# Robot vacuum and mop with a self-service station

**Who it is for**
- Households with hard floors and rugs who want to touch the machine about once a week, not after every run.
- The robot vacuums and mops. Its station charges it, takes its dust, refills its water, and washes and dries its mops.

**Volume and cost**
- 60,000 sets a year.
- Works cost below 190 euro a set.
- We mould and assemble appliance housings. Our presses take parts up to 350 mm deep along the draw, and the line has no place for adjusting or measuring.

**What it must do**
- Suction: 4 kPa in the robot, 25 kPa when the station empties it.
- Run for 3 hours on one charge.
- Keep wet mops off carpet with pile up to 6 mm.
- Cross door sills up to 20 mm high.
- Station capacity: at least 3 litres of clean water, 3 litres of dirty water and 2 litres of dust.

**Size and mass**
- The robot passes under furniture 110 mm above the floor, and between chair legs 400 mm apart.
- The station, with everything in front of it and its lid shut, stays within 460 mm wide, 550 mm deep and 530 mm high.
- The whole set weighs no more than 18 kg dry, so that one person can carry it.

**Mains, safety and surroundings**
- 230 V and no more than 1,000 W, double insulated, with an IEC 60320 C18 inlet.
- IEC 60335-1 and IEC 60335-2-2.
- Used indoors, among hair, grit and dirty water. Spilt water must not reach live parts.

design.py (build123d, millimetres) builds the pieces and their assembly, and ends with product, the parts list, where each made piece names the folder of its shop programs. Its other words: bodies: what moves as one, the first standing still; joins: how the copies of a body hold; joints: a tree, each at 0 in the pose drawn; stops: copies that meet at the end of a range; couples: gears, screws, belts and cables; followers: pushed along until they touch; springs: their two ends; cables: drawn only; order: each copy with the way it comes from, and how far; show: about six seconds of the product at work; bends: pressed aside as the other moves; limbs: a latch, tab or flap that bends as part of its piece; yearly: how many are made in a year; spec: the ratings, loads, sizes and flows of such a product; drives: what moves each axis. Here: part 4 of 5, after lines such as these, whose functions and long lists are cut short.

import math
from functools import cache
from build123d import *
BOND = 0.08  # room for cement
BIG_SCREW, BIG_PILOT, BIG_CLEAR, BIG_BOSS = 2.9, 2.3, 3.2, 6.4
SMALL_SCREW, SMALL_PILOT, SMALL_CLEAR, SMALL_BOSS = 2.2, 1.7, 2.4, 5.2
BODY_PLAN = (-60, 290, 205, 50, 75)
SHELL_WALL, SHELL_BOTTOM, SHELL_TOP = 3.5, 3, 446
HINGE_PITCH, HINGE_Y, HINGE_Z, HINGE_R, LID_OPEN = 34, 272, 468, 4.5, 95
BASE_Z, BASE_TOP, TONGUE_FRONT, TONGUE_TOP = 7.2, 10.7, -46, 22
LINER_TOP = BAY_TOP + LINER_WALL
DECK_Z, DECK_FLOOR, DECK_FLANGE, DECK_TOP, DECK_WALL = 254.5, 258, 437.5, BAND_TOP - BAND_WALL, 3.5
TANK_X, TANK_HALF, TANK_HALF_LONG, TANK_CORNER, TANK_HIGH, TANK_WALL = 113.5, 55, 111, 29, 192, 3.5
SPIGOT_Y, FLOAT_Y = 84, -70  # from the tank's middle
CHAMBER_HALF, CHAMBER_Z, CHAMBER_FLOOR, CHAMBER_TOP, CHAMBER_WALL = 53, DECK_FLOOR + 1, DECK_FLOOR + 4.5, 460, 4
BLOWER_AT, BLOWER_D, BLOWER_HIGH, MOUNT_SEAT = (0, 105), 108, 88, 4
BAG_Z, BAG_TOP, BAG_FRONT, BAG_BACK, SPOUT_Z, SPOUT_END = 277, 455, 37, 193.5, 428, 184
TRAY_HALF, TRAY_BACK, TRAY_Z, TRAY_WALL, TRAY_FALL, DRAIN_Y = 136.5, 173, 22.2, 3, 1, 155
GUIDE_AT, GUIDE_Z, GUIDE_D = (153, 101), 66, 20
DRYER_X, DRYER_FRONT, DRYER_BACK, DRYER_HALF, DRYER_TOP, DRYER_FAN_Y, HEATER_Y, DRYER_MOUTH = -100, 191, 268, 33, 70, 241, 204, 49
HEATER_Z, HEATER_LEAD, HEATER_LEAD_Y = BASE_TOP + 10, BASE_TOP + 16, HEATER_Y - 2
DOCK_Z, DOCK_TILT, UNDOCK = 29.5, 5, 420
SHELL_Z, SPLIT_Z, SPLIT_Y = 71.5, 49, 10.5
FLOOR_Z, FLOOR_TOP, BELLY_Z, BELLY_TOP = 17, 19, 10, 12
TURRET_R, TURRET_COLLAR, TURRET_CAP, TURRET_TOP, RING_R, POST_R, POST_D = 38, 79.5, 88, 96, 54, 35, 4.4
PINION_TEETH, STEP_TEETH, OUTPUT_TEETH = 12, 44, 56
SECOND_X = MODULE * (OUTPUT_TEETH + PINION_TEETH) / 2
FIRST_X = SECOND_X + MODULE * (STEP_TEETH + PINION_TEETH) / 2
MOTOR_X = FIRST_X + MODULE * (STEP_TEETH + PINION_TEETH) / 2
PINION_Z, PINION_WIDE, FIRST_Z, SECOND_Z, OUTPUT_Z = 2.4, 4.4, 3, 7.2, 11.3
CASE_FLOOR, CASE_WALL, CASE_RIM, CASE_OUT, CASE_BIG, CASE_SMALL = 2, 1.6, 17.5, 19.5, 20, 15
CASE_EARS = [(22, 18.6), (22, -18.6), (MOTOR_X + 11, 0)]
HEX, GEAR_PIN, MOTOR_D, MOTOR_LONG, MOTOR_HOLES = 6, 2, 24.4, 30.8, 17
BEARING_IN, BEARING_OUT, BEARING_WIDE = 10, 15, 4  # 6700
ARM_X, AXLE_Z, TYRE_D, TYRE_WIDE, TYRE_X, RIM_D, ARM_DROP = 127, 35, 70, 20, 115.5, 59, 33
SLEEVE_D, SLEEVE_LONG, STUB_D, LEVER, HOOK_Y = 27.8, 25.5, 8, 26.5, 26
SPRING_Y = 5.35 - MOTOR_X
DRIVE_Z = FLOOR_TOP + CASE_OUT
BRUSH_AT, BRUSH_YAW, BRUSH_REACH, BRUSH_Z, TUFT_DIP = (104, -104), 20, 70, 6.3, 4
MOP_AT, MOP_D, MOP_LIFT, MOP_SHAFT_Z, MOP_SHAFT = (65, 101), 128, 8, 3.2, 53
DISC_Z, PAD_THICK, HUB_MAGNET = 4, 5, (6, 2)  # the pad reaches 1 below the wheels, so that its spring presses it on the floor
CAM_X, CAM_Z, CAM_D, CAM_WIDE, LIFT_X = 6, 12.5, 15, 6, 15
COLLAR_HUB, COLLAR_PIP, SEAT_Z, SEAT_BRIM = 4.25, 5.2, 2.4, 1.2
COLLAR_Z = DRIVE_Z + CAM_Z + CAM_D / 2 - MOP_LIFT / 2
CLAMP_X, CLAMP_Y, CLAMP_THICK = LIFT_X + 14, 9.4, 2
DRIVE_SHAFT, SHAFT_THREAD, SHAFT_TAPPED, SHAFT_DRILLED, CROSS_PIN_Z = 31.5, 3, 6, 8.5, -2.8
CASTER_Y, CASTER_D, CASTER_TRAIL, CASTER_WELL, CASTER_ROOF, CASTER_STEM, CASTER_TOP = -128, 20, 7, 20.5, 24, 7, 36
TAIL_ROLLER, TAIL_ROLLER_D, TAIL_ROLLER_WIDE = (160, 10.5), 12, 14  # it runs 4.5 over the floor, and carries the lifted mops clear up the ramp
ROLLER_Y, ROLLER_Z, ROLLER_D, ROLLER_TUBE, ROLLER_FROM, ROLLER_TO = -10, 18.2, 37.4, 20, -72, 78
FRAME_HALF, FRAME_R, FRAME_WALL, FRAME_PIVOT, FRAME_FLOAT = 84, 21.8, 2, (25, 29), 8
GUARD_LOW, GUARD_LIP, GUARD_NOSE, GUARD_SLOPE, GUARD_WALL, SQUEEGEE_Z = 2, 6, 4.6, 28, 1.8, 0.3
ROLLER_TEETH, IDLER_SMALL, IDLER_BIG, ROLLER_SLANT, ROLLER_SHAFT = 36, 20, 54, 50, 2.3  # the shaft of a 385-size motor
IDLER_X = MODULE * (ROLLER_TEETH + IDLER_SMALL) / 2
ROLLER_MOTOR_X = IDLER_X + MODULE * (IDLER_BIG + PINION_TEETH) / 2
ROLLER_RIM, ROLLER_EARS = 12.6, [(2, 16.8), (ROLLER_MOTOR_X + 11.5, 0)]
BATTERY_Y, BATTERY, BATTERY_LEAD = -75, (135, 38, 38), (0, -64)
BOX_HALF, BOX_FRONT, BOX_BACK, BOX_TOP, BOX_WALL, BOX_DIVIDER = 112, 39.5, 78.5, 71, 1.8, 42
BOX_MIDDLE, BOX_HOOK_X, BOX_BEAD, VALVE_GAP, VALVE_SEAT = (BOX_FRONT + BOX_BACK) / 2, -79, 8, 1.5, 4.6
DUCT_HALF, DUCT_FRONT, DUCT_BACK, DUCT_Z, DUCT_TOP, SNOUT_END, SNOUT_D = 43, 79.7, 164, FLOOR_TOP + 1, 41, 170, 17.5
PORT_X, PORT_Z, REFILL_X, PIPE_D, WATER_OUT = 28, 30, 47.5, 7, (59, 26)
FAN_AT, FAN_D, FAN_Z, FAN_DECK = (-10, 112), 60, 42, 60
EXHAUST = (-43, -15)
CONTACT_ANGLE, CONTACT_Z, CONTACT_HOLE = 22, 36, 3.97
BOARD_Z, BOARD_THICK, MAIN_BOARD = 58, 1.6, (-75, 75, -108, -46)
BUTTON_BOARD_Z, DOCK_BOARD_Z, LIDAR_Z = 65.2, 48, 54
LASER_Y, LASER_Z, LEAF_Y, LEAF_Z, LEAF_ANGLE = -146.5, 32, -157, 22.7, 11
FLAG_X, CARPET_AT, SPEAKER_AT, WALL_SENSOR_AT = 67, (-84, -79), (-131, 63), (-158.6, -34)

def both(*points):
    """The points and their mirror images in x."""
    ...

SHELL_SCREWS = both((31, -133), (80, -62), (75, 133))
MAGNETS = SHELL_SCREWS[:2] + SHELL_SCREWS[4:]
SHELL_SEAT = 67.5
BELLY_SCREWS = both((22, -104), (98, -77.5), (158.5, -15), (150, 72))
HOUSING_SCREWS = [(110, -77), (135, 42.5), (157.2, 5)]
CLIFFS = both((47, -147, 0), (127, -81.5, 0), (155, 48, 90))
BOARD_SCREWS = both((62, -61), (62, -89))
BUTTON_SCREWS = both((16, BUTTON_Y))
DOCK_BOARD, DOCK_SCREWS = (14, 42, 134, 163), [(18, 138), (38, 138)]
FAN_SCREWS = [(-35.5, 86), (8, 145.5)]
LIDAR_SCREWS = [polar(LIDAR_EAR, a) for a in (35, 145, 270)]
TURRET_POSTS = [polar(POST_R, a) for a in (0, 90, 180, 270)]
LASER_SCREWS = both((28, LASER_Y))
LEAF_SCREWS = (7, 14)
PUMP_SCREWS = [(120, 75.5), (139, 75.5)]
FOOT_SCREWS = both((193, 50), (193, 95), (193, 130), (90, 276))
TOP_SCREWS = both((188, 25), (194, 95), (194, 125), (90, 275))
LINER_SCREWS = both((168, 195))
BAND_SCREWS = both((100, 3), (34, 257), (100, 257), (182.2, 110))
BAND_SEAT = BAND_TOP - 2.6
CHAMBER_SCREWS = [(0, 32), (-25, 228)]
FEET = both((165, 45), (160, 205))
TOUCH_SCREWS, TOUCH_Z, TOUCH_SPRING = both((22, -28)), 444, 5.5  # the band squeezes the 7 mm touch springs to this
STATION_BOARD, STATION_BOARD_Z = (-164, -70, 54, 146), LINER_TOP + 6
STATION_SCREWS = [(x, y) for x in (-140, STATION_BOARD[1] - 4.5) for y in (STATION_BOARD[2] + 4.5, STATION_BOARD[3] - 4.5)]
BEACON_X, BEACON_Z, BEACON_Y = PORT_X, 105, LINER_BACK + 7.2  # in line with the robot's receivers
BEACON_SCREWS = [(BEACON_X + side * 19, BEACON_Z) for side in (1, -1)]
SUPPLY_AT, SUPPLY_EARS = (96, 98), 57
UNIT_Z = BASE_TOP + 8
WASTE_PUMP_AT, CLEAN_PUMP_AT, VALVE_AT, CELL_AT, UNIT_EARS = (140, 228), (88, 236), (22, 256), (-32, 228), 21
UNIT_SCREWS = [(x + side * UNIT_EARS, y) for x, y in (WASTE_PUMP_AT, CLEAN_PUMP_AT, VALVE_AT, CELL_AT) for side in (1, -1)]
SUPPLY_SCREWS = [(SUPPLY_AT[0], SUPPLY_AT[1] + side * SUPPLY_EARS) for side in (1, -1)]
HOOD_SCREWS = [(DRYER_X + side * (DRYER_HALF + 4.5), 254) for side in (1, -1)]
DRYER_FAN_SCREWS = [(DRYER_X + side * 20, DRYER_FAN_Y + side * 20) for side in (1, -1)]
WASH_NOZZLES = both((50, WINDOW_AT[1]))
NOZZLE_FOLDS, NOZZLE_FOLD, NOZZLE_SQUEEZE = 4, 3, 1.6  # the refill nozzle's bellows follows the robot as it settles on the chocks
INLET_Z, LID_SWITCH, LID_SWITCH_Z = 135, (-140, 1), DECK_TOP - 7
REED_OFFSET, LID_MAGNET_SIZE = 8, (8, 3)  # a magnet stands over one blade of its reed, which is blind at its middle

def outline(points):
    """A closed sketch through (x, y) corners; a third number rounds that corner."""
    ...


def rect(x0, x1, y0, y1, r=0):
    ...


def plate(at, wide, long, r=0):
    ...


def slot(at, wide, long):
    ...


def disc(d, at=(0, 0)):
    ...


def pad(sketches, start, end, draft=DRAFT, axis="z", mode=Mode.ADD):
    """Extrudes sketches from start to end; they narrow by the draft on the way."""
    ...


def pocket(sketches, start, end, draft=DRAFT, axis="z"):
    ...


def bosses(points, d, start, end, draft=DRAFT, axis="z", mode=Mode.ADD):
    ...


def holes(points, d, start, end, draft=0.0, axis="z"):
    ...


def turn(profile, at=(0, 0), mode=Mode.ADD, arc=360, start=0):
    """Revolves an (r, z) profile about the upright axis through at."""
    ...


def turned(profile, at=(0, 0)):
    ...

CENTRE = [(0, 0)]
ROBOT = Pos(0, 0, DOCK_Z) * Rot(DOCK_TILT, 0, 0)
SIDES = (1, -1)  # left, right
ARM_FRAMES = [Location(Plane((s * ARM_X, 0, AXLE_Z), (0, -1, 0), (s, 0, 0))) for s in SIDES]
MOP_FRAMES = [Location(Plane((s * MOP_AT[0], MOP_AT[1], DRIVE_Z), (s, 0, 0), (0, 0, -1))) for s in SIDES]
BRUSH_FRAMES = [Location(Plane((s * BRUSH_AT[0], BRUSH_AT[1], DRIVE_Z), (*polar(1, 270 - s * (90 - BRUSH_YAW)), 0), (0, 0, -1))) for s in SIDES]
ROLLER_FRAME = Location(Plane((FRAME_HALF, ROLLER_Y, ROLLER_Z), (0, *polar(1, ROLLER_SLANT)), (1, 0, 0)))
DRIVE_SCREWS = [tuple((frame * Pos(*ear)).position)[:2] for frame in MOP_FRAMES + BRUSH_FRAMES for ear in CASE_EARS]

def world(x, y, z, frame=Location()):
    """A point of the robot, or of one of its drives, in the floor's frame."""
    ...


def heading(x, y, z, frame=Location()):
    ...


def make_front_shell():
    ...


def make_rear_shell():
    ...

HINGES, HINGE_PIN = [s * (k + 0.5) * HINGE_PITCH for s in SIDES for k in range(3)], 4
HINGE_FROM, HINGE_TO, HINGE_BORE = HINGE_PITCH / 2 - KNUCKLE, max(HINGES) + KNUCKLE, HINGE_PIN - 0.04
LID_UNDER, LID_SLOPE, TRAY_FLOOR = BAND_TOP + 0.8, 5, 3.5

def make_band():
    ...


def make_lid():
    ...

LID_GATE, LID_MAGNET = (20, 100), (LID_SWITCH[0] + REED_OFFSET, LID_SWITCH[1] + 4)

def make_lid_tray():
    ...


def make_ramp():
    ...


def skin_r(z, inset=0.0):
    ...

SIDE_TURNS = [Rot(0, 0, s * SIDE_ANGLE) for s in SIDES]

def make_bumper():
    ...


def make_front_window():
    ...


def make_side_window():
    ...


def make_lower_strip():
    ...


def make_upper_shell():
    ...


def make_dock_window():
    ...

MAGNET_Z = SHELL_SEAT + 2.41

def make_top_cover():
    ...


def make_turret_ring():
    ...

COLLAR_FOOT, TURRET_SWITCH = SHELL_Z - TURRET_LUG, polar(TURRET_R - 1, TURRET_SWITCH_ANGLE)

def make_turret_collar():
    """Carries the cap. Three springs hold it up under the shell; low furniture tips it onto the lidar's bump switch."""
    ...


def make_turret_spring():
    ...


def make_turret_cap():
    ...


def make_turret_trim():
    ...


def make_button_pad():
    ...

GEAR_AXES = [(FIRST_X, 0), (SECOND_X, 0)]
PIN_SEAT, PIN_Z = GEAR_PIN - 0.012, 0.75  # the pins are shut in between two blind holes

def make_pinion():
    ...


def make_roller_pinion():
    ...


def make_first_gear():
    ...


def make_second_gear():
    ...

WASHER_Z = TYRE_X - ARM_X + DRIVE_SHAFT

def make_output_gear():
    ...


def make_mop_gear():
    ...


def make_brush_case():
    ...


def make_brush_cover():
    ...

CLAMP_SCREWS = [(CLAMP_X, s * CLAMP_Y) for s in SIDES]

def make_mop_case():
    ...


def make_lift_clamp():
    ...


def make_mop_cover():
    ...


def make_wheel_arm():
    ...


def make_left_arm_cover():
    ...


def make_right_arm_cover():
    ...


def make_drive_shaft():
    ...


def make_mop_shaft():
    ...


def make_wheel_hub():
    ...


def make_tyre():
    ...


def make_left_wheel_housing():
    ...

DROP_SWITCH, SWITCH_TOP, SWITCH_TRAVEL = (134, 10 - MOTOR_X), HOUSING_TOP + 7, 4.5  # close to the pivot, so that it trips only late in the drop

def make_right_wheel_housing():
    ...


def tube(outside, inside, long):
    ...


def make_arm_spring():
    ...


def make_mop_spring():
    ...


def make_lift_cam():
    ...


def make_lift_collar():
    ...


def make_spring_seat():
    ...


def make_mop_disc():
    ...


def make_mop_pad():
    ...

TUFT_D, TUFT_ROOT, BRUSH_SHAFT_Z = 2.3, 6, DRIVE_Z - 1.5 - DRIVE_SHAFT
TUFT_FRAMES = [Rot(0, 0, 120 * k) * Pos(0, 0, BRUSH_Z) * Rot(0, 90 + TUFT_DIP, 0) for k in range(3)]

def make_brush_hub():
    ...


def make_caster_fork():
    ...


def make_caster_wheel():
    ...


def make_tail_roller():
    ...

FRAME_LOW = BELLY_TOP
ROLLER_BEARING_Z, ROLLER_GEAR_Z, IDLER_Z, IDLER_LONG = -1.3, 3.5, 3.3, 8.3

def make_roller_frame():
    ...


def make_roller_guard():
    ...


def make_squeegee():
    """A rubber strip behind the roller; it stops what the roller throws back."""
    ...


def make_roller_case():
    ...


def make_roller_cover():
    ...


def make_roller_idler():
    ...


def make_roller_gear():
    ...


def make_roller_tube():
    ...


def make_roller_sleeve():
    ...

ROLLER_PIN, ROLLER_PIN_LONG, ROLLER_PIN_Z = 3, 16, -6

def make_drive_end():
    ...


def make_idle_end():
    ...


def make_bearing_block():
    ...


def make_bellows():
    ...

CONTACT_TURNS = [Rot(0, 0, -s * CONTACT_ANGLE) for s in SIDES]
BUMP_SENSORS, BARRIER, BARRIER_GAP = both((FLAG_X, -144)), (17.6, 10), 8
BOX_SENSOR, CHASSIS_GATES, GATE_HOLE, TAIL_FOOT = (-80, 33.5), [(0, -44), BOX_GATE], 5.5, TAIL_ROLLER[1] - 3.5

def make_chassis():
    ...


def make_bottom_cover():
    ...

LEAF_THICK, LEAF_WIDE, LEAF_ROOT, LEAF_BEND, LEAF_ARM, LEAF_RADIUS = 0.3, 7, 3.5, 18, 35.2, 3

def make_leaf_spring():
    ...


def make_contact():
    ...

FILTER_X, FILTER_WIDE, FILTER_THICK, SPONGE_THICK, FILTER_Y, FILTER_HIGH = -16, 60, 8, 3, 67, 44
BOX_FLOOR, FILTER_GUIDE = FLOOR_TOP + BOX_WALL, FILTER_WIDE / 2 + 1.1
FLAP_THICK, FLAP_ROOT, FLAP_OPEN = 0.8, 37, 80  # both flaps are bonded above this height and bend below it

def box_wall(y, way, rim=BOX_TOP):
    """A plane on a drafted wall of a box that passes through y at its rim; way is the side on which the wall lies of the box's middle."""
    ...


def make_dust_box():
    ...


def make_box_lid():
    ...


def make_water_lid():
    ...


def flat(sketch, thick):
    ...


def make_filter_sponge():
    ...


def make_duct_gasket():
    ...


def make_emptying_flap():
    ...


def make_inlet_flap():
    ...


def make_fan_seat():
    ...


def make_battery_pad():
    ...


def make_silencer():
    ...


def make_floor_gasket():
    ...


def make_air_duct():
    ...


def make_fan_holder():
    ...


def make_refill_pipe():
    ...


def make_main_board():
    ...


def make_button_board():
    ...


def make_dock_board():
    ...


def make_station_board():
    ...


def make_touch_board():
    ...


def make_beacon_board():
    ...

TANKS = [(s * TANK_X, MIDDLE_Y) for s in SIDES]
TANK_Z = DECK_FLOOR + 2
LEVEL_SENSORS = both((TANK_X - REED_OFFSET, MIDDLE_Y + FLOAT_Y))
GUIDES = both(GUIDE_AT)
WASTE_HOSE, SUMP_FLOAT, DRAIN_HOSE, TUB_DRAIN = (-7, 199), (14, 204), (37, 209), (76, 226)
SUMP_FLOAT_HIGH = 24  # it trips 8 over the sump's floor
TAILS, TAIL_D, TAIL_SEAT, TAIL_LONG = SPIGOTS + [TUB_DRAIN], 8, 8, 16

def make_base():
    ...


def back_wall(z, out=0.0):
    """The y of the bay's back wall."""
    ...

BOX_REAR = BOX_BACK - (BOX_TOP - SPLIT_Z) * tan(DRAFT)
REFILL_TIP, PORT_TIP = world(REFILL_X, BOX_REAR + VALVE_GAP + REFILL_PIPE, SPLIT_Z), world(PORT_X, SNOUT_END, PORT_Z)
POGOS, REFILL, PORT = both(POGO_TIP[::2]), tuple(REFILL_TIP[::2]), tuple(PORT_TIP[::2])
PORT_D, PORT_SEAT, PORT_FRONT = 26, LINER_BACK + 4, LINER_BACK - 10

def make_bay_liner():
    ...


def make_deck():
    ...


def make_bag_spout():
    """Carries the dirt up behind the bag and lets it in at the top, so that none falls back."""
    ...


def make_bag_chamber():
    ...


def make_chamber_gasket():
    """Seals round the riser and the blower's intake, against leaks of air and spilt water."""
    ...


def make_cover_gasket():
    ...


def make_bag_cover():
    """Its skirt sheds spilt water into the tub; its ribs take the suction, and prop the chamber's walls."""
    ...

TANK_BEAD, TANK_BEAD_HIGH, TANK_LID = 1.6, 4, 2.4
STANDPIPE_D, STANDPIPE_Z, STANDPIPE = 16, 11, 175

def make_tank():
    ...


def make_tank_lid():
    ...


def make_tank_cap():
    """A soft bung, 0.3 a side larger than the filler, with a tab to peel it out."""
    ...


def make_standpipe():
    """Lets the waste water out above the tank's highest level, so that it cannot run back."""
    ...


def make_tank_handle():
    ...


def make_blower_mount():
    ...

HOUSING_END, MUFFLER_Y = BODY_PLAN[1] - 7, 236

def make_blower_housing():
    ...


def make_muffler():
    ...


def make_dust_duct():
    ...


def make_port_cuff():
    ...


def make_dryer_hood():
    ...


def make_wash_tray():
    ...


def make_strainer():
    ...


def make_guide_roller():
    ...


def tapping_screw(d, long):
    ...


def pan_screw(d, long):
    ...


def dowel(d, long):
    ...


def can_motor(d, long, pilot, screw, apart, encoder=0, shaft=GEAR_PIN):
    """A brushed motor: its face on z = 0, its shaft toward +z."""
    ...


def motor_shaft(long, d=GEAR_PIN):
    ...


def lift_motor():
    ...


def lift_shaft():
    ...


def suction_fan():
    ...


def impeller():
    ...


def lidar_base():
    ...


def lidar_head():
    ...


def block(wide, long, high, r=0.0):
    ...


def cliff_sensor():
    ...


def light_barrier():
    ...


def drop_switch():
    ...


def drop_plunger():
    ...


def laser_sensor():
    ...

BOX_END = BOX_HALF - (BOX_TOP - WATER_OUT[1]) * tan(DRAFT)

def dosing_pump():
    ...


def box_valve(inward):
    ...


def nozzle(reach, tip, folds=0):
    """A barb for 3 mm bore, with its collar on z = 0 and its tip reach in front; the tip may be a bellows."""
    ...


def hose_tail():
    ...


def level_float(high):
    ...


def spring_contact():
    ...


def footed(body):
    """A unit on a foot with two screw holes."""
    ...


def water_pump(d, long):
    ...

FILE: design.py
def power_supply():
    with BuildPart() as supply:
        pad(plate((0, 0), 50, 100, 3), 0, 30, 0)
        pad(slot((0, 0), 10, 2 * SUPPLY_EARS + 10), 0, 2, 0)
        holes([(0, s * SUPPLY_EARS) for s in SIDES], BIG_CLEAR, 0, 2)
    return supply.part


def blower():
    r = BLOWER_D / 2
    with BuildPart() as unit:
        turn([(0, 0), (r, 0, 1), (r, 9), (40, 12), (40, BLOWER_HIGH - 34), (r, BLOWER_HIGH - 30), (r, BLOWER_HIGH, 1), (19, BLOWER_HIGH), (19, BLOWER_HIGH - 12), (0, BLOWER_HIGH - 12)])
    return unit.part


def dryer_fan():
    with BuildPart() as fan:
        pad(plate((0, 0), 50, 50, 4), 0, 15, 0)
        holes(CENTRE, 46, 0, 15)
        bosses(CENTRE, 24, 0, 14, 0)
        pad([plate((0, 0), 48, 3), plate((0, 0), 3, 48)], 0, 2, 0)
        holes([(s * 20, s * 20) for s in SIDES], 3.4, 0, 15)
    return fan.part


def heater():
    with BuildPart() as unit:
        pad(plate((0, 0), 56, 15), 0, 45, 0)
        pocket([rect(-24, 24, z, z + 5) for z in range(8, 40, 8)], -8, 8, 0, "y")
    return unit.part


def dust_bag():
    half = 46.5
    with BuildPart() as bag:
        pad(outline([(-half, BAG_FRONT, 12), (half, BAG_FRONT, 12), (half, BAG_BACK, 4), (-half, BAG_BACK, 4)]), BAG_Z, BAG_TOP, 0)
        pocket(outline([(1 - half, BAG_FRONT + 1, 11), (half - 1, BAG_FRONT + 1, 11), (half - 1, BAG_BACK - 2, 3), (1 - half, BAG_BACK - 2, 3)]), BAG_Z + 1, BAG_TOP - 1, 0)
        holes([(PORT_X, SPOUT_Z)], PORT_D - 0.04, BAG_BACK - 3, BAG_BACK, axis="y")
    return bag.part


def mains_inlet():
    with BuildPart() as inlet:
        pad(plate((0, 0), 27, 19.5, 3), 0, -20, 0)
        pad(plate((0, 0), 30.5, 22.5, 3), 0, 1.5, 0)
        pocket(outline([(-12.25, 8.25, 2), (12.25, 8.25, 2), (12.25, -3), (7, -8.25), (-7, -8.25), (-12.25, -3)]), 1.5, -15.5, 0)
        pad([plate(p, 2, 4) for p in both((7, 2))], -15.5, -3.5, 0)
        pad([outline([(s * 9.6, -11), (s * 10.4, -SHELL_WALL - 0.1), (s * 9.6, -SHELL_WALL - 0.1)]) for s in SIDES], -5, 5, 0, "x")  # its sprung barbs
    return inlet.part


def at(points, z, frame=Location()):
    return [frame * Pos(p[0], p[1], z) for p in points]


def under(points, z, frame=Location()):
    return [place * Rot(180, 0, 0) for place in at(points, z, frame)]


def facing(origin, way, frame=ROBOT):
    return frame * Location(Plane(origin, z_dir=way))


def each(piece, places):
    return [place * piece for place in places]


def upright_face(y):
    """A plane across the station that looks toward its front."""
    return Location(Plane.XZ.offset(-y))


def upright_board(y):
    return ROBOT * upright_face(y)


def on_wall(points):
    return [upright_face(back_wall(z) - 0.03) * Pos(x, z) for x, z in points]


ARMS, MOPS, BRUSHES = ([ROBOT * f for f in frames] for frames in (ARM_FRAMES, MOP_FRAMES, BRUSH_FRAMES))
TRAINS = ARMS + MOPS + BRUSHES
ROLLER = ROBOT * ROLLER_FRAME
ON_FLOOR = Pos(0, 0, DRIVE_Z) * Rot(180, 0, 0)
MOP_FEET = [f * ON_FLOOR for f in MOPS]
BRUSH_FEET = [f * ON_FLOOR * Rot(0, 0, 60) for f in BRUSHES]
CAM_FRAME = ON_FLOOR * Location(Plane((CAM_X, 0, DRIVE_Z + CAM_Z), (0, 0, -1), (1, 0, 0)))
CASTER = ROBOT * Pos(0, CASTER_Y, 0)
CASTER_AXLE = CASTER * Pos(0, CASTER_TRAIL, CASTER_D / 2) * Rot(0, 90, 0)
TAIL_AXLE = ROBOT * Pos(0, *TAIL_ROLLER) * Rot(0, 90, 0)
INLET_SEAT, EMPTYING_SEAT = ROBOT * box_wall(BOX_FRONT + BOX_WALL + FLAP_THICK, -1), ROBOT * box_wall(BOX_BACK, 1)
TANK_PLACES = at(TANKS, TANK_Z)
SPRING_X = ARM_X + CASE_OUT - 1
BEARINGS = [f * Pos(0, 0, z) for f in ARMS + MOPS for z in (CASE_FLOOR, CASE_RIM)] + [ROLLER * Pos(0, 0, ROLLER_BEARING_Z)]
HALF_TOOTH = Rot(0, 0, 180 / PINION_TEETH)


def on(frames, *offset):
    return [f * Pos(*offset) for f in frames]


SHAFT_ENDS = on(ARMS, 0, 0, WASHER_Z) + on(BRUSH_FEET, 0, 0, BRUSH_SHAFT_Z + DRIVE_SHAFT)

if __name__ == "__main__":
    small_short, small_long = tapping_screw(SMALL_SCREW, 6.5), tapping_screw(SMALL_SCREW, 9.5)
    big = tapping_screw(BIG_SCREW, 9.5)
    plain_motor = can_motor(MOTOR_D, MOTOR_LONG, 6.4, 2, MOTOR_HOLES)
    shaft, washer, magnet = motor_shaft(PINION_Z + PINION_WIDE + 0.6), tube(9, 4.3, 0.8), dowel(5, 3)
    assembly = Compound(children=[
        Location() * make_base(),  # Base-1
        Location() * make_front_shell(),  # Front shell-1
        Location() * make_rear_shell(),  # Rear shell-1
        Location() * make_band(),  # Band-1
        Location() * make_lid(),  # Lid-1
        Location() * make_lid_tray(),  # Lid tray-1
        Location() * make_bag_cover(),  # Bag cover-1
        Pos(0, 0, CHAMBER_TOP) * make_cover_gasket(),  # Cover gasket-1
        Pos(*LID_MAGNET, LID_UNDER + TRAY_FLOOR) * dowel(*LID_MAGNET_SIZE),  # Lid magnet-1
        *each(dowel(HINGE_PIN, HINGE_TO - HINGE_FROM), [Pos(s * HINGE_FROM, HINGE_Y, HINGE_Z) * Rot(0, s * 90, 0) for s in SIDES]),  # Hinge pin
        Location() * make_ramp(),  # Ramp-1
        Location() * make_bay_liner(),  # Bay liner-1
        Location() * make_deck(),  # Deck-1
        Location() * make_bag_chamber(),  # Bag chamber-1
        Location() * make_bag_spout(),  # Bag spout-1
        *each(hose_tail(), at(TAILS, DECK_Z - TAIL_SEAT)),  # Hose tail
        Pos(0, 0, DECK_FLOOR) * make_chamber_gasket(),  # Chamber gasket-1
        Location() * dust_bag(),  # Dust bag-1
        Pos(*BLOWER_AT, CHAMBER_FLOOR) * flat(disc(82), 10),  # Blower filter-1
        Pos(*BLOWER_AT, LINER_TOP + MOUNT_SEAT) * blower(),  # Blower-1
        *each(make_blower_mount(), at([BLOWER_AT], LINER_TOP) + under([BLOWER_AT], DECK_Z)),  # Blower mount
        Location() * make_blower_housing(),  # Blower housing-1
        upright_face(MUFFLER_Y + 12) * Pos(0, (LINER_TOP + DECK_WALL + DECK_Z) / 2) * make_muffler(),  # Muffler-1
        Location() * make_dust_duct(),  # Dust duct-1
        upright_face(PORT_FRONT + 8) * Pos(*PORT) * make_port_cuff(),  # Port cuff-1
        *each(make_tank(), TANK_PLACES),  # Tank
        *each(make_tank_lid(), on(TANK_PLACES, 0, 0, TANK_HIGH)),  # Tank lid
        *each(make_tank_cap(), on(TANK_PLACES, 0, 0, TANK_HIGH + TANK_LID)),  # Tank cap
        *each(make_tank_handle(), on(TANK_PLACES, 0, 0, TANK_HIGH + TANK_LID)),  # Tank handle
        *each(turned([(4.05, 0), (8, 0), (8, 9), (10, 9), (10, STANDPIPE_Z), (6.95, STANDPIPE_Z), (6.95, 24), (2.5, 24), (2.5, 9.2), (4.05, 9.2)]), on(TANK_PLACES, 0, SPIGOT_Y, 0)),  # Tank valve
        TANK_PLACES[0] * Pos(0, SPIGOT_Y, STANDPIPE_Z) * make_standpipe(),  # Standpipe-1
        TANK_PLACES[0] * Pos(0, FLOAT_Y, TANK_WALL) * level_float(175),  # Full float-1
        TANK_PLACES[1] * Pos(0, FLOAT_Y, TANK_WALL) * level_float(30),  # Low float-1
        Pos(*SUMP_FLOAT, BASE_Z) * level_float(SUMP_FLOAT_HIGH),  # Sump float-1
        *each(block(24, 8, 6), under(LEVEL_SENSORS, DECK_Z) + at([LID_SWITCH], LID_SWITCH_Z)),  # Reed switch
        Location() * make_wash_tray(),  # Wash tray-1
        Pos(0, DRAIN_Y, TRAY_Z + TRAY_WALL - 1.2) * make_strainer(),  # Strainer-1
        *each(make_guide_roller(), at(GUIDES, GUIDE_Z + 5.1)),  # Guide roller
        Location() * make_dryer_hood(),  # Dryer hood-1
        Pos(DRYER_X, HEATER_Y, HEATER_Z) * heater(),  # Heater-1
        Pos(DRYER_X, DRYER_FAN_Y, DRYER_TOP) * dryer_fan(),  # Dryer fan-1
        Pos(*WASTE_PUMP_AT, UNIT_Z) * water_pump(34, 64),  # Waste pump-1
        Pos(*CLEAN_PUMP_AT, UNIT_Z) * water_pump(30, 62),  # Clean pump-1
        Pos(*VALVE_AT, UNIT_Z) * footed(block(28, 24, 38, 3)),  # Diverter valve-1
        Pos(*CELL_AT, UNIT_Z) * footed(block(26, 52, 22, 5)),  # Electrolysis cell-1
        Pos(*SUPPLY_AT, STATION_BOARD_Z) * power_supply(),  # Power supply-1
        Pos(0, BODY_PLAN[1], INLET_Z) * Rot(-90, 0, 0) * mains_inlet(),  # Mains inlet-1
        *each(spring_contact(), on_wall(POGOS)),  # Spring contact
        *each(nozzle(19, 4.4), on_wall(WASH_NOZZLES)),  # Wash nozzle
        on_wall([REFILL])[0] * nozzle(back_wall(REFILL[1]) - REFILL_TIP[1] + NOZZLE_SQUEEZE, 6.4, NOZZLE_FOLDS),  # Refill nozzle-1
        Pos(0, 0, STATION_BOARD_Z) * make_station_board(),  # Station board-1
        Pos(0, 0, TOUCH_Z) * make_touch_board(),  # Touch board-1
        upright_face(BEACON_Y + BOARD_THICK) * make_beacon_board(),  # Beacon board-1
        *each(turned([(0, 0), (6, 0), (5.05, -3), (0, -3)]), at(FEET, SHELL_BOTTOM)),  # Foot
        *each(tapping_screw(BIG_SCREW, 16), under(FOOT_SCREWS, SHELL_BOTTOM)),  # Foot screw
        *each(tapping_screw(BIG_SCREW, 13), at(TOP_SCREWS, SHELL_TOP)),  # Top screw
        *each(big, at(LINER_SCREWS, BASE_TOP + 3)),  # Liner screw
        *each(big, at(HOOD_SCREWS, BASE_TOP + 3)),  # Hood screw
        *each(big, at(BAND_SCREWS, BAND_SEAT)),  # Band screw
        *each(big, at(CHAMBER_SCREWS, CHAMBER_FLOOR)),  # Chamber screw
        *each(big, at(UNIT_SCREWS, UNIT_Z + 2.5)),  # Unit screw
        *each(big, at(GUIDES, GUIDE_Z + 11.1)),  # Guide screw
        *each(washer, at(GUIDES, GUIDE_Z + 10.3) + [CASTER * Pos(0, 0, CASTER_TOP + 0.3)]),  # Washer
        *each(big, at(STATION_SCREWS, STATION_BOARD_Z + BOARD_THICK) + at(SUPPLY_SCREWS, STATION_BOARD_Z + 2)),  # Supply screw
        *each(tapping_screw(BIG_SCREW, 22), at(DRYER_FAN_SCREWS, DRYER_TOP + 15)),  # Dryer screw
        *each(small_short, at(TOUCH_SCREWS, TOUCH_Z + BOARD_THICK)),  # Touch screw
        *each(small_short, under(BEACON_SCREWS, 0, upright_face(BEACON_Y + BOARD_THICK))),  # Beacon screw
        ROBOT * make_chassis(),  # Chassis-1
        ROBOT * make_bottom_cover(),  # Bottom cover-1
        ROBOT * make_upper_shell(),  # Upper shell-1
        ROBOT * make_dock_window(),  # Dock window-1
        ROBOT * make_top_cover(),  # Top cover-1
        *each(magnet, at(MAGNETS, MAGNET_Z, ROBOT)),  # Cover magnet
        ROBOT * make_turret_ring(),  # Turret ring-1
        ROBOT * make_turret_collar(),  # Turret collar-1
        *each(make_turret_spring(), at(LIDAR_SCREWS, LIDAR_Z + 11, ROBOT)),  # Turret spring
        ROBOT * make_turret_cap(),  # Turret cap-1
        ROBOT * Pos(0, 0, TURRET_TOP - 1) * make_turret_trim(),  # Turret trim-1
        ROBOT * make_button_pad(),  # Button pad-1
        ROBOT * lidar_base(),  # Lidar-1
        ROBOT * lidar_head(),  # Lidar head-1
        ROBOT * Pos(*TURRET_SWITCH, COLLAR_FOOT - 5.5) * dowel(2, 5.5),  # Lidar plunger-1
        ROBOT * make_bumper(),  # Bumper-1
        ROBOT * make_lower_strip(),  # Lower strip-1
        ROBOT * make_front_window(),  # Front window-1
        *each(make_side_window(), [ROBOT * t for t in SIDE_TURNS]),  # Side window
        *each(make_leaf_spring(), [ROBOT * Pos(0, LEAF_Y, LEAF_Z) * Rot(0, a, 0) for a in (0, 180)]),  # Leaf spring
        *each(make_wheel_arm(), ARMS),  # Wheel arm
        ARMS[0] * make_left_arm_cover(),  # Left arm cover-1
        ARMS[1] * make_right_arm_cover(),  # Right arm cover-1
        ROBOT * make_left_wheel_housing(),  # Left wheel housing-1
        ROBOT * make_right_wheel_housing(),  # Right wheel housing-1
        *each(make_arm_spring(), [facing((s * SPRING_X, SPRING_Y, AXLE_Z + LEVER), (0, 1, 0)) for s in SIDES]),  # Arm spring
        *each(drop_switch(), at(both(DROP_SWITCH), 0, ROBOT)),  # Drop switch
        *each(drop_plunger(), at(both(DROP_SWITCH), 0, ROBOT)),  # Drop plunger
        *each(make_wheel_hub(), on(ARMS, 0, 0, TYRE_X - ARM_X)),  # Wheel hub
        *each(make_tyre(), on(ARMS, 0, 0, TYRE_X - ARM_X)),  # Tyre
        *each(make_drive_shaft(), on(ARMS, 0, 0, TYRE_X - ARM_X) + on(BRUSH_FEET, 0, 0, BRUSH_SHAFT_Z)),  # Drive shaft
        *each(tube(7, 3.2, 0.5), SHAFT_ENDS),  # Shaft washer
        *each(pan_screw(SHAFT_THREAD, 5), on(SHAFT_ENDS, 0, 0, 0.5) + [under(CENTRE, TYRE_X - ARM_X - 2, f)[0] for f in ARMS]),  # Shaft screw
        *each(make_mop_case(), MOPS),  # Mop case
        *each(make_mop_cover(), MOPS),  # Mop cover
        *each(make_brush_case(), BRUSHES),  # Brush case
        *each(make_brush_cover(), BRUSHES),  # Brush cover
        *each(can_motor(MOTOR_D, MOTOR_LONG, 6.4, 2, MOTOR_HOLES, 5), on(ARMS, MOTOR_X, 0, 0)),  # Wheel motor
        *each(shaft, on(ARMS, MOTOR_X, 0, 0)),  # Wheel rotor
        *each(plain_motor, on(MOPS, MOTOR_X, 0, 0)),  # Mop motor
        *each(shaft, on(MOPS, MOTOR_X, 0, 0)),  # Mop rotor
        *each(plain_motor, on(BRUSHES, MOTOR_X, 0, 0)),  # Brush motor
        *each(shaft, on(BRUSHES, MOTOR_X, 0, 0)),  # Brush rotor
        *each(make_pinion(), [f * HALF_TOOTH for f in on(TRAINS, MOTOR_X, 0, PINION_Z)]),  # Pinion
        *each(make_first_gear(), on(TRAINS, FIRST_X, 0, FIRST_Z)),  # First gear
        *each(make_second_gear(), on(TRAINS, SECOND_X, 0, SECOND_Z)),  # Second gear
        *each(make_output_gear(), ARMS + BRUSHES),  # Output gear
        *each(make_mop_gear(), MOPS),  # Mop gear
        *each(dowel(GEAR_PIN, 18), [p for f in TRAINS for p in at(GEAR_AXES, PIN_Z, f)]),  # Gear pin
        *each(tube(BEARING_OUT, 12.1, BEARING_WIDE), BEARINGS),  # Bearing outer
        *each(tube(12, BEARING_IN, BEARING_WIDE), BEARINGS),  # Bearing inner
        *each(pan_screw(2, 4), [f * Pos(MOTOR_X, s * MOTOR_HOLES / 2, CASE_FLOOR) for f in TRAINS for s in SIDES]),  # Motor screw
        *each(small_short, [p for f in ARMS for p in at(CASE_EARS, CASE_OUT, f)] + at(ROLLER_EARS, ROLLER_RIM + 1.8, ROLLER)),  # Case screw
        *each(small_long, under(DRIVE_SCREWS, FLOOR_Z, ROBOT)),  # Drive screw
        *each(make_mop_shaft(), on(MOP_FEET, 0, 0, MOP_SHAFT_Z)),  # Mop shaft
        *each(make_lift_collar(), on(MOP_FEET, 0, 0, COLLAR_Z)),  # Lift collar
        *each(dowel(GEAR_PIN, 10), [f * Rot(90, 0, 0) for f in on(MOP_FEET, 0, 5, COLLAR_Z + CROSS_PIN_Z)]),  # Collar pin
        *each(make_spring_seat(), on(MOP_FEET, 0, 0, COLLAR_Z)),  # Spring seat
        *each(make_mop_spring(), on(MOP_FEET, 0, 0, COLLAR_Z + SEAT_Z + SEAT_BRIM)),  # Mop spring
        *each(make_mop_disc(), MOP_FEET),  # Mop disc
        *each(make_mop_pad(), on(MOP_FEET, 0, 0, DISC_Z - PAD_THICK)),  # Mop pad
        *each(dowel(*HUB_MAGNET), on(MOP_FEET, 0, 0, MOP_SHAFT_Z - HUB_MAGNET[1]) + on(BRUSH_FEET, 0, 0, BRUSH_SHAFT_Z - HUB_MAGNET[1])),  # Hub magnet
        *each(make_lift_cam(), [f * CAM_FRAME for f in MOPS]),  # Lift cam
        *each(lift_motor(), [f * CAM_FRAME for f in MOPS]),  # Lift motor
        *each(lift_shaft(), [f * CAM_FRAME for f in MOPS]),  # Lift output
        *each(make_lift_clamp(), [under([(CLAMP_X, 0)], -CAM_Z - 5, f)[0] for f in MOPS]),  # Lift clamp
        *each(small_short, [p for f in MOPS for p in under(CLAMP_SCREWS, -CAM_Z - 5 - CLAMP_THICK, f)]),  # Clamp screw
        *each(make_brush_hub(), BRUSH_FEET),  # Brush hub
        *each(turned([(0, TUFT_ROOT), ((TUFT_D - BOND) / 2, TUFT_ROOT), ((TUFT_D - BOND) / 2, 16), (1.9, BRUSH_REACH), (0, BRUSH_REACH)]), [f * t for f in BRUSH_FEET for t in TUFT_FRAMES]),  # Bristle tuft
        CASTER * make_caster_fork(),  # Caster fork-1
        CASTER_AXLE * make_caster_wheel(),  # Caster wheel-1
        CASTER_AXLE * Pos(0, 0, -10) * dowel(3, 20),  # Caster axle-1
        CASTER * Pos(0, 0, CASTER_TOP + 1.1) * big,  # Caster screw-1
        TAIL_AXLE * make_tail_roller(),  # Tail roller-1
        TAIL_AXLE * Pos(0, 0, -10) * dowel(3, 20),  # Tail axle-1
        ROBOT * make_roller_frame(),  # Roller frame-1
        ROBOT * make_roller_guard(),  # Roller guard-1

        ROBOT * box_wall(ROLLER_Y + FRAME_R - GUARD_WALL, 1, FRAME_LOW) * make_squeegee(),  # Squeegee-1
        ROBOT * make_bellows(),  # Bellows-1
        ROLLER * make_roller_case(),  # Roller case-1
        ROLLER * make_roller_cover(),  # Roller cover-1
        ROLLER * Pos(ROLLER_MOTOR_X, 0, 0) * can_motor(27.7, 38, 10, 2.5, 16, shaft=ROLLER_SHAFT),  # Roller motor-1
        ROLLER * Pos(ROLLER_MOTOR_X, 0, 0) * motor_shaft(12, ROLLER_SHAFT),  # Roller rotor-1
        ROLLER * Pos(ROLLER_MOTOR_X, 0, 7.6) * HALF_TOOTH * make_roller_pinion(),  # Roller pinion-1
        *each(pan_screw(2.5, 5), [ROLLER * Pos(ROLLER_MOTOR_X, s * 8, CASE_FLOOR) for s in SIDES]),  # Roller screw
        ROLLER * Pos(IDLER_X, 0, IDLER_Z + IDLER_LONG) * Rot(180, 0, 0) * make_roller_idler(),  # Roller idler-1
        ROLLER * Pos(IDLER_X, 0, PIN_Z) * dowel(GEAR_PIN, 14),  # Idler pin-1
        ROLLER * make_roller_gear(),  # Roller gear-1
        ROLLER * Pos(0, 0, ROLLER_FROM - FRAME_HALF) * make_roller_tube(),  # Roller tube-1
        ROLLER * Pos(0, 0, ROLLER_FROM - FRAME_HALF) * make_roller_sleeve(),  # Roller sleeve-1
        ROLLER * Pos(0, 0, ROLLER_TO - FRAME_HALF) * make_drive_end(),  # Drive end-1
        ROLLER * Pos(0, 0, ROLLER_FROM - FRAME_HALF) * Rot(180, 0, 0) * make_idle_end(),  # Idle end-1
        ROLLER * Pos(0, 0, ROLLER_FROM - FRAME_HALF) * Rot(180, 0, 0) * Pos(0, 0, ROLLER_PIN_Z) * dowel(ROLLER_PIN, ROLLER_PIN_LONG),  # Roller pin-1
        ROBOT * Pos(-FRAME_HALF, ROLLER_Y, ROLLER_Z) * Rot(0, 90, 0) * make_bearing_block(),  # Bearing block-1
        ROBOT * make_dust_box(),  # Dust box-1
        ROBOT * make_box_lid(),  # Box lid-1
        ROBOT * make_water_lid(),  # Water lid-1
        ROBOT * Pos(BOX_SENSOR[0], BOX_FRONT + 5.2, BOX_FLOOR) * magnet,  # Box magnet-1
        ROBOT * Pos(FILTER_X, FILTER_Y, BOX_FLOOR) * block(FILTER_WIDE, FILTER_THICK, FILTER_HIGH),  # Fine filter-1
        upright_board(FILTER_Y - FILTER_THICK / 2) * Pos(FILTER_X, BOX_FLOOR + FILTER_HIGH / 2) * make_filter_sponge(),  # Filter sponge-1
        facing((REFILL_X, BOX_REAR + 0.03, SPLIT_Z), (0, 1, 0)) * box_valve(inward=True),  # Box valve-1
        facing((BOX_END + 0.03, *WATER_OUT), (1, 0, 0)) * box_valve(inward=False),  # Outlet valve-1
        INLET_SEAT * make_inlet_flap(),  # Inlet flap-1
        EMPTYING_SEAT * make_emptying_flap(),  # Emptying flap-1
        ROBOT * make_air_duct(),  # Air duct-1
        ROBOT * Pos(0, 0, FLOOR_TOP) * make_floor_gasket(),  # Floor gasket-1
        upright_board(DUCT_FRONT + 0.15) * make_duct_gasket(),  # Duct gasket-1
        ROBOT * Pos(*FAN_AT, DUCT_TOP) * make_fan_seat(),  # Fan seat-1
        ROBOT * suction_fan(),  # Fan-1
        ROBOT * Pos(*FAN_AT, 0) * impeller(),  # Impeller-1
        ROBOT * make_fan_holder(),  # Fan holder-1
        upright_board(DUCT_BACK - 1) * Pos(sum(EXHAUST) / 2 + 0.15, (FAN_DECK + DUCT_TOP) / 2) * make_silencer(),  # Silencer-1
        facing((REFILL_X, BOX_REAR + VALVE_GAP, SPLIT_Z), (0, 1, 0)) * make_refill_pipe(),  # Refill pipe-1
        ROBOT * dosing_pump(),  # Dosing pump-1
        ROBOT * Pos(0, BATTERY_Y, BELLY_TOP) * block(*BATTERY, 2),  # Battery-1
        ROBOT * Pos(0, BATTERY_Y, BELLY_TOP + BATTERY[2]) * make_battery_pad(),  # Battery pad-1
        *each(make_contact(), [ROBOT * t * Pos(0, skin_r(CONTACT_Z - 4), CONTACT_Z) * Rot(-90, 0, 0) for t in CONTACT_TURNS]),  # Contact
        ROBOT * Pos(0, 0, BOARD_Z) * make_main_board(),  # Main board-1
        ROBOT * Pos(0, 0, BUTTON_BOARD_Z) * make_button_board(),  # Button board-1
        ROBOT * Pos(0, 0, DOCK_BOARD_Z) * make_dock_board(),  # Dock board-1
        ROBOT * laser_sensor(),  # Laser sensor-1
        ROBOT * Pos(*WALL_SENSOR_AT, FLOOR_TOP) * block(7.6, 20, 33),  # Wall sensor-1
        *each(cliff_sensor(), [ROBOT * Pos(x, y) * Rot(0, 0, a) for x, y, a in CLIFFS]),  # Cliff sensor
        *each(light_barrier(), at(BUMP_SENSORS, FLOOR_TOP, ROBOT)),  # Bump sensor
        ROBOT * Pos(*CARPET_AT, BELLY_TOP - 1) * flat(disc(14), 14),  # Carpet sensor-1
        ROBOT * Pos(*BOX_SENSOR, FLOOR_TOP) * block(12, 5, 10),  # Box sensor-1
        ROBOT * Pos(*SPEAKER_AT, FLOOR_TOP) * turned([(0, 1.5), (12.5, 1.5), (12.5, 0), (14, 0), (14, 4), (8, 6), (8, 9), (0, 9)]),  # Speaker-1
        *each(big, at(both(*HOUSING_SCREWS), FLOOR_TOP + 3, ROBOT)),  # Housing screw
        *each(big, at(SHELL_SCREWS, SHELL_SEAT, ROBOT)),  # Shell screw
        *each(big, under(BELLY_SCREWS, FLOOR_Z - 2, ROBOT)),  # Belly screw
        *each(big, at(FAN_SCREWS, DUCT_TOP + 1.6, ROBOT)),  # Fan screw
        *each(small_short, at(BOARD_SCREWS, BOARD_Z + BOARD_THICK, ROBOT) + at(DOCK_SCREWS, DOCK_BOARD_Z + BOARD_THICK, ROBOT) + at(PUMP_SCREWS, FLOOR_TOP + 8, ROBOT)),  # Board screw
        *each(small_short, under(BUTTON_SCREWS, BUTTON_BOARD_Z, ROBOT) + under(LIDAR_SCREWS, LIDAR_Z + 9, ROBOT)),  # Lidar screw
        *each(small_short, under(TURRET_POSTS, TURRET_COLLAR - 2, ROBOT)),  # Turret screw
        *each(small_long, at(LASER_SCREWS, LASER_Z + 3, ROBOT)),  # Laser screw
        *each(small_short, at([(s * x, LEAF_Z) for s in SIDES for x in LEAF_SCREWS], 0, upright_board(LEAF_Y - LEAF_THICK))),  # Leaf screw
    ])


# ---------------------------------------------------------------- product

WHITE, GREY, DARK, BLACK = "#f4f4f4 plastic", "#a9abae plastic", "#55575a plastic", "black plastic"
MADE = {
    ("ABS", WHITE): ["Front shell", "Rear shell", "Ramp", "Bottom cover", "Upper shell", "Top cover", "Turret collar", "Turret cap", "Button pad", "Bumper", "Mop disc"],
    ("ABS V0", WHITE): ["Base", "Bay liner", "Deck", "Blower housing"],
    ("PC-ABS", WHITE): ["Lid", "Lid tray", "Bag cover"],
    ("PC-ABS", "#8e9094 paint"): ["Band"],
    ("ABS", "#c9cbce plastic"): ["Lower strip", "Wash tray", "Roller frame", "Roller guard", "Roller case", "Roller cover", "Air duct", "Fan holder", "Bag chamber", "Left wheel housing", "Right wheel housing", "Wheel hub", "Drive end", "Idle end"],
    ("ABS", "#7c7e82 plastic"): ["Turret ring", "Turret trim"],
    ("PC-ABS V0", "#e6e6e6 plastic"): ["Chassis"],
    ("PC-ABS", BLACK): ["Wheel arm", "Left arm cover", "Right arm cover", "Mop case", "Mop cover", "Brush case", "Brush cover", "Lift clamp"],
    ("PC", "#101012 plastic"): ["Front window", "Side window", "Dock window"],
    ("PC V0", BLACK): ["Dryer hood"],
    ("PC", "clear"): ["Dust box", "Box lid", "Water lid"],
    ("ABS", "#dfe6ea plastic"): ["Tank", "Tank lid", "Tank handle", "Dust duct", "Bag spout"],
    ("PP", "#dfe6ea plastic"): ["Strainer"],
    ("acetal (POM)", "#efeadb plastic"): ["First gear", "Output gear", "Mop gear", "Roller gear", "Lift collar", "Caster wheel", "Tail roller", "Guide roller", "Bearing block"],
    ("PA6", "#e0d8b8 plastic"): ["Second gear", "Roller idler", "Lift cam", "Spring seat"],
    ("PA6", DARK): ["Caster fork"],
    ("ABS", DARK): ["Brush hub"],
    ("PVC", DARK): ["Roller tube", "Refill pipe", "Standpipe"],
    ("TPE", "black rubber"): ["Tyre", "Port cuff", "Tank cap"],
    ("TPE", "#d0502a plastic"): ["Roller sleeve"],
    ("rubber EPDM", "black rubber"): ["Blower mount", "Fan seat", "Bellows", "Emptying flap", "Inlet flap", "Squeegee"],
    ("foam", "#2a2a2a plastic"): ["Cover gasket", "Chamber gasket", "Duct gasket", "Floor gasket", "Silencer", "Muffler", "Filter sponge", "Battery pad"],  # the seals have closed cells, silencers and sponge open ones
    ("felt", "#c4c4c0 plastic"): ["Mop pad"],  # microfibre pile on hook-and-loop backing
    ("stainless steel 430", "stainless steel"): ["Drive shaft", "Mop shaft"],
    ("brass C360", "brass"): ["Pinion", "Roller pinion"],
    ("brass C260", "nickel"): ["Contact"],
    ("stainless spring steel 301", "stainless steel"): ["Leaf spring"],
    ("spring steel", "zinc steel"): ["Arm spring", "Mop spring", "Turret spring"],
    ("FR4", "green"): ["Main board", "Button board", "Dock board", "Station board", "Touch board", "Beacon board"],
}
STANDARD = {
    "TAPPING 2.2x6.5": ["Case screw", "Board screw", "Lidar screw", "Turret screw", "Leaf screw", "Touch screw", "Beacon screw", "Clamp screw"],
    "TAPPING 2.2x9.5": ["Drive screw", "Laser screw"],
    "TAPPING 2.9x9.5": ["Liner screw", "Supply screw", "Hood screw", "Band screw", "Chamber screw", "Unit screw", "Guide screw", "Caster screw", "Housing screw", "Shell screw", "Belly screw", "Fan screw"],
    "TAPPING 2.9x13": ["Top screw"], "TAPPING 2.9x16": ["Foot screw"], "TAPPING 2.9x22": ["Dryer screw"],
    "ISO7045 M2x4": ["Motor screw"], "ISO7045 M2.5x5": ["Roller screw"], "ISO7045 M3x5": ["Shaft screw"],  # all three are bought with a locking patch
    "ISO7089 M3": ["Shaft washer"], "ISO7089 M4": ["Washer"], "ISO2338 2x18": ["Gear pin"], "ISO2338 2x14": ["Idler pin"],
    "MAGNET 5x3": ["Cover magnet", "Box magnet"], "MAGNET 8x3": ["Lid magnet"], "MAGNET 6x2": ["Hub magnet"], "FOOT 12x3": ["Foot"],
}
UNITS = {  # what is bought: its pieces with their grams and looks
    "brushed DC motor 370, 12 V 5000 rpm 6 mNm, with magnetic encoder": [("Wheel motor", 61, "zinc steel"), ("Wheel rotor", 0.8, "steel")],
    "brushed DC motor 370, 12 V 11300 rpm 5 mNm": [("Mop motor", 55, "zinc steel"), ("Mop rotor", 0.8, "steel")],
    "brushed DC motor 370, 12 V 9400 rpm 2 mNm": [("Brush motor", 50, "zinc steel"), ("Brush rotor", 0.8, "steel")],
    "brushed DC motor 385, 14.4 V 9700 rpm 12 mNm": [("Roller motor", 81, "zinc steel"), ("Roller rotor", 0.9, "steel")],
    "gear motor N20 298:1, 12 V 50 rpm 0.2 Nm, D-shaft 3 x 9": [("Lift motor", 12, "zinc steel"), ("Lift output", 0.6, "steel")],
    "brushless suction fan motor 14.4 V 35 W 4 kPa, with driver": [("Fan", 135, BLACK), ("Impeller", 30, DARK)],
    "laser distance scanner 5 V 2 W, class 1, with belt drive motor, encoder and bump switch": [("Lidar", 120, BLACK), ("Lidar head", 60, BLACK), ("Lidar plunger", 0.02, WHITE)],
    "ball bearing 6700-2RS 10x15x4": [("Bearing outer", 1.2, "steel"), ("Bearing inner", 0.8, "steel")],
    "grooved pin ISO 8740 2 x 10": [("Collar pin", 0.25, "steel")],
    "grooved pin ISO 8741 3 x 16, stainless": [("Roller pin", 0.9, "stainless steel")],
    "grooved pin ISO 8741 3 x 20, stainless": [("Caster axle", 1.1, "stainless steel")],
    "grooved pin ISO 8740 3 x 20, stainless": [("Tail axle", 1.1, "stainless steel")],
    "hinge pin 4 x 92, knurled at one end, stainless": [("Hinge pin", 9, "stainless steel")],
    "lithium-ion battery 4S2P 18650, 14.4 V 5200 mAh, with protection, thermistor and socket": [("Battery", 410, "#2f62b0 plastic")],
    "peristaltic dosing pump 12 V 1 W, two outlets": [("Dosing pump", 40, WHITE)],
    "line laser obstacle sensor 3.3 V": [("Laser sensor", 28, BLACK)],
    "infrared wall sensor 3.3 V": [("Wall sensor", 6, BLACK)],
    "infrared cliff sensor 3.3 V": [("Cliff sensor", 3, BLACK)],
    "slotted light barrier 3.3 V, 8 mm gap": [("Bump sensor", 2, BLACK)],
    "ultrasonic carpet sensor 3.3 V": [("Carpet sensor", 5, "aluminium")],
    "Hall sensor module 3.3 V": [("Box sensor", 1, BLACK)],
    "snap-in plunger switch 13 x 6, 5 mm travel, 30 V 0.1 A": [("Drop switch", 1.2, BLACK), ("Drop plunger", 0.05, WHITE)],
    "loudspeaker 28 mm 8 ohm 1 W": [("Speaker", 9, BLACK)],
    "pleated filter E11 with foam rim, 60 x 44 x 8": [("Fine filter", 9, WHITE)],
    "silicone duckbill valve 5 mm with sealing lip, passing from lip to stem": [("Box valve", 0.1, GREY)],
    "silicone duckbill valve 5 mm with sealing lip, passing from stem to lip at 3 kPa": [("Outlet valve", 0.1, DARK)],
    "nylon bristle tuft 2.3 x 64": [("Bristle tuft", 0.4, BLACK)],
    "vacuum blower motor 230 V 900 W 25 kPa, double insulated, with thermal fuse": [("Blower", 1350, "zinc steel")],
    "pleated motor filter with foam rim, 82 x 10": [("Blower filter", 18, WHITE)],
    "nonwoven dust bag 2.5 l with self-closing collar": [("Dust bag", 30, WHITE)],
    "enclosed power supply 230 V to 20 V 2.5 A, class II": [("Power supply", 220, BLACK)],
    "snap-in mains inlet IEC 60320 C18": [("Mains inlet", 8, BLACK)],
    "insulated PTC air heater 230 V 60 W with thermostat and thermal fuse": [("Heater", 70, "aluminium")],
    "axial fan 50 x 15, 20 V 2 W": [("Dryer fan", 28, BLACK)],
    "diaphragm waste water pump 20 V 10 W": [("Waste pump", 170, BLACK)],
    "diaphragm water pump 20 V 4 W, with anti-siphon valve": [("Clean pump", 95, WHITE)],
    "three-way solenoid water valve 20 V 3 W, with twin wash outlet": [("Diverter valve", 70, BLACK)],
    "electrolysis cell, coated titanium, 20 V 4 W": [("Electrolysis cell", 45, GREY)],
    "spring-loaded charging contact 6 mm, 3 A": [("Spring contact", 6, "gold")],
    "hose nozzle 6 mm": [("Wash nozzle", 0.6, WHITE)],
    "soft docking nozzle 6 mm with bellows tip, 3 mm stroke": [("Refill nozzle", 0.8, WHITE)],
    "self-closing tank valve 16 mm, with O-ring for an 8 mm spigot": [("Tank valve", 6, WHITE)],
    "caged level float with magnet": [("Low float", 9, WHITE)],
    "caged float switch 22 mm with reed contact and lead": [("Sump float", 10, WHITE)],
    "ABS hose tail, 8 mm plain to 5 mm barb, with spring clip": [("Hose tail", 1.5, WHITE)],
    "level float in a 175 mm guide tube, with its magnet at the foot": [("Full float", 24, WHITE)],
    "reed switch module 24 x 8": [("Reed switch", 2, BLACK)],
}


def motor_threads(d, pitch, apart):
    return [{"male": False, "d": d, "pitch": pitch, "from": [0, s * apart / 2, 0], "to": [0, s * apart / 2, -4]} for s in SIDES]


pieces = {name: {"folder": name.lower().replace(" ", "_"), "material": material, "finish": finish} for (material, finish), names in MADE.items() for name in names}
pieces |= {name: {"bought": bought} for bought, names in STANDARD.items() for name in names}
pieces |= {name: {"bought": bought, "grams": grams, "finish": finish} for bought, parts in UNITS.items() for name, grams, finish in parts}
for name in ("Wheel motor", "Mop motor", "Brush motor"):
    pieces[name]["threads"] = motor_threads(2, 0.4, MOTOR_HOLES)
pieces["Roller motor"]["threads"] = motor_threads(2.5, 0.45, 16)
pieces["Drive shaft"]["threads"] = [{"male": False, "d": SHAFT_THREAD, "pitch": 0.5, "from": [0, 0, end], "to": [0, 0, end + way * SHAFT_TAPPED]} for end, way in ((0, 1), (DRIVE_SHAFT, -1))]
pieces["Leaf spring"]["flexible"] = pieces["Button pad"]["flexible"] = pieces["Bristle tuft"]["flexible"] = True
pieces["Mop spring"]["flexible"] = True  # 0.7 mm wire; it shortens ahead of the rising collar
pieces["Box valve"]["material"] = pieces["Outlet valve"]["material"] = "silicone"
pieces["Refill nozzle"]["material"] = "TPE"
pieces["Blower filter"]["material"] = "foam"


def n(name, *numbers):
    return [f"{name}-{k}" for k in numbers or (1,)]


def first(name, count):
    return n(name, *range(1, count + 1))


def ones(*names):
    return [f"{name}-1" for name in names]


def put(copies, way=None, travel=40):
    return {"put": copies, "from": list(way), "travel": travel} if way else {"put": copies}


def against(way):
    return [-v for v in way]


def join(how, one, others):
    joins.extend([one, other, how] for other in others)


def hinge(name, base, copies, point, axis, **more):
    bodies[name] = copies
    joints.append({"name": name, "type": "hinge", "on": base, "moves": name, "at": point, "axis": axis, **more})


def drive(joint, motor, rated, peak, rpm):
    drives.append({"joint": joint, "by": motor, "rated": rated, "peak": peak, "speed": 6 * rpm})


bodies, joins, joints, stops, couples, followers, drives, springs, groups = {"station": [], "robot": []}, [], [], [], [], [], [], [], []
UP, BACK, LEFT, Z, Y = heading(0, 0, 1), heading(0, 1, 0), [1, 0, 0], [0, 0, 1], [0, 1, 0]
DOWN, FORWARD = against(UP), against(BACK)
AXLE = world(0, 0, AXLE_Z)
OUT = Vector(0, -UNDOCK, AXLE_Z - AXLE[2])

joints.append({"name": "travel", "type": "turn-slide", "on": "station", "moves": "robot", "at": AXLE, "axis": list(OUT.normalized()), "about": LEFT,
               "range": {"slide": [0, round(OUT.length, 1)], "turn": [-DOCK_TILT, 0]}, "loose": True, "after": {"left lift cam": 180, "right lift cam": 180}})
AWAY = {"travel.slide": round(OUT.length, 1), "travel.turn": -DOCK_TILT}


def gear_train(k, name, base, frame, kind, case, cover, output, carried):
    """Bodies, joints, couples and building steps of the k-th spur train; returns what stands still in it."""
    side = 2 - k % 2
    motor, rotor, pinion, step1, step2 = f"{kind} motor-{side}", f"{kind} rotor-{side}", f"Pinion-{k}", f"First gear-{k}", f"Second gear-{k}"
    pins, screws = n("Gear pin", 2 * k - 1, 2 * k), n("Motor screw", 2 * k - 1, 2 * k)
    outers, inners = (n(ring, 2 * k - 1, 2 * k) if kind != "Brush" else [] for ring in ("Bearing outer", "Bearing inner"))
    axis = heading(0, 0, 1, frame)
    hinge(name, base, [output] + inners + carried, world(0, 0, OUTPUT_Z, frame), axis)
    chain = [(name, output, OUTPUT_TEETH)]
    for label, copies, x, z in (("second gear", [step2], SECOND_X, SECOND_Z + 4), ("first gear", [step1], FIRST_X, FIRST_Z + 4), ("rotor", [pinion, rotor], MOTOR_X, -5)):
        hinge(f"{name} {label}", base, copies, world(x, 0, z, frame), axis)
        couples.append({"follows": f"{name} {label}", "drive": chain[-1][0], "ratio": -chain[-1][2] / PINION_TEETH, "between": [copies[0], chain[-1][1]]})
        chain.append((f"{name} {label}", copies[0], STEP_TEETH))
    join("glue", pinion, [rotor])  # retaining compound; in series the motor's maker presses the pinion onto a knurl
    join("press", case, pins + outers[:1])
    join("press", cover, pins + outers[1:])
    join("press", output, inners)
    bearings = [[put([outer, inner], axis)] for outer, inner in zip(outers, inners)] or [[], []]
    steps = [put([case]), put([motor, rotor], against(axis)), put([pinion], axis), put(screws, axis), *bearings[0], put(pins, axis), put([step1], axis), put([step2], axis), put([output], axis), *bearings[1], put([cover], axis)]
    return [case, cover, motor] + pins + screws + outers, steps, [motor, rotor]
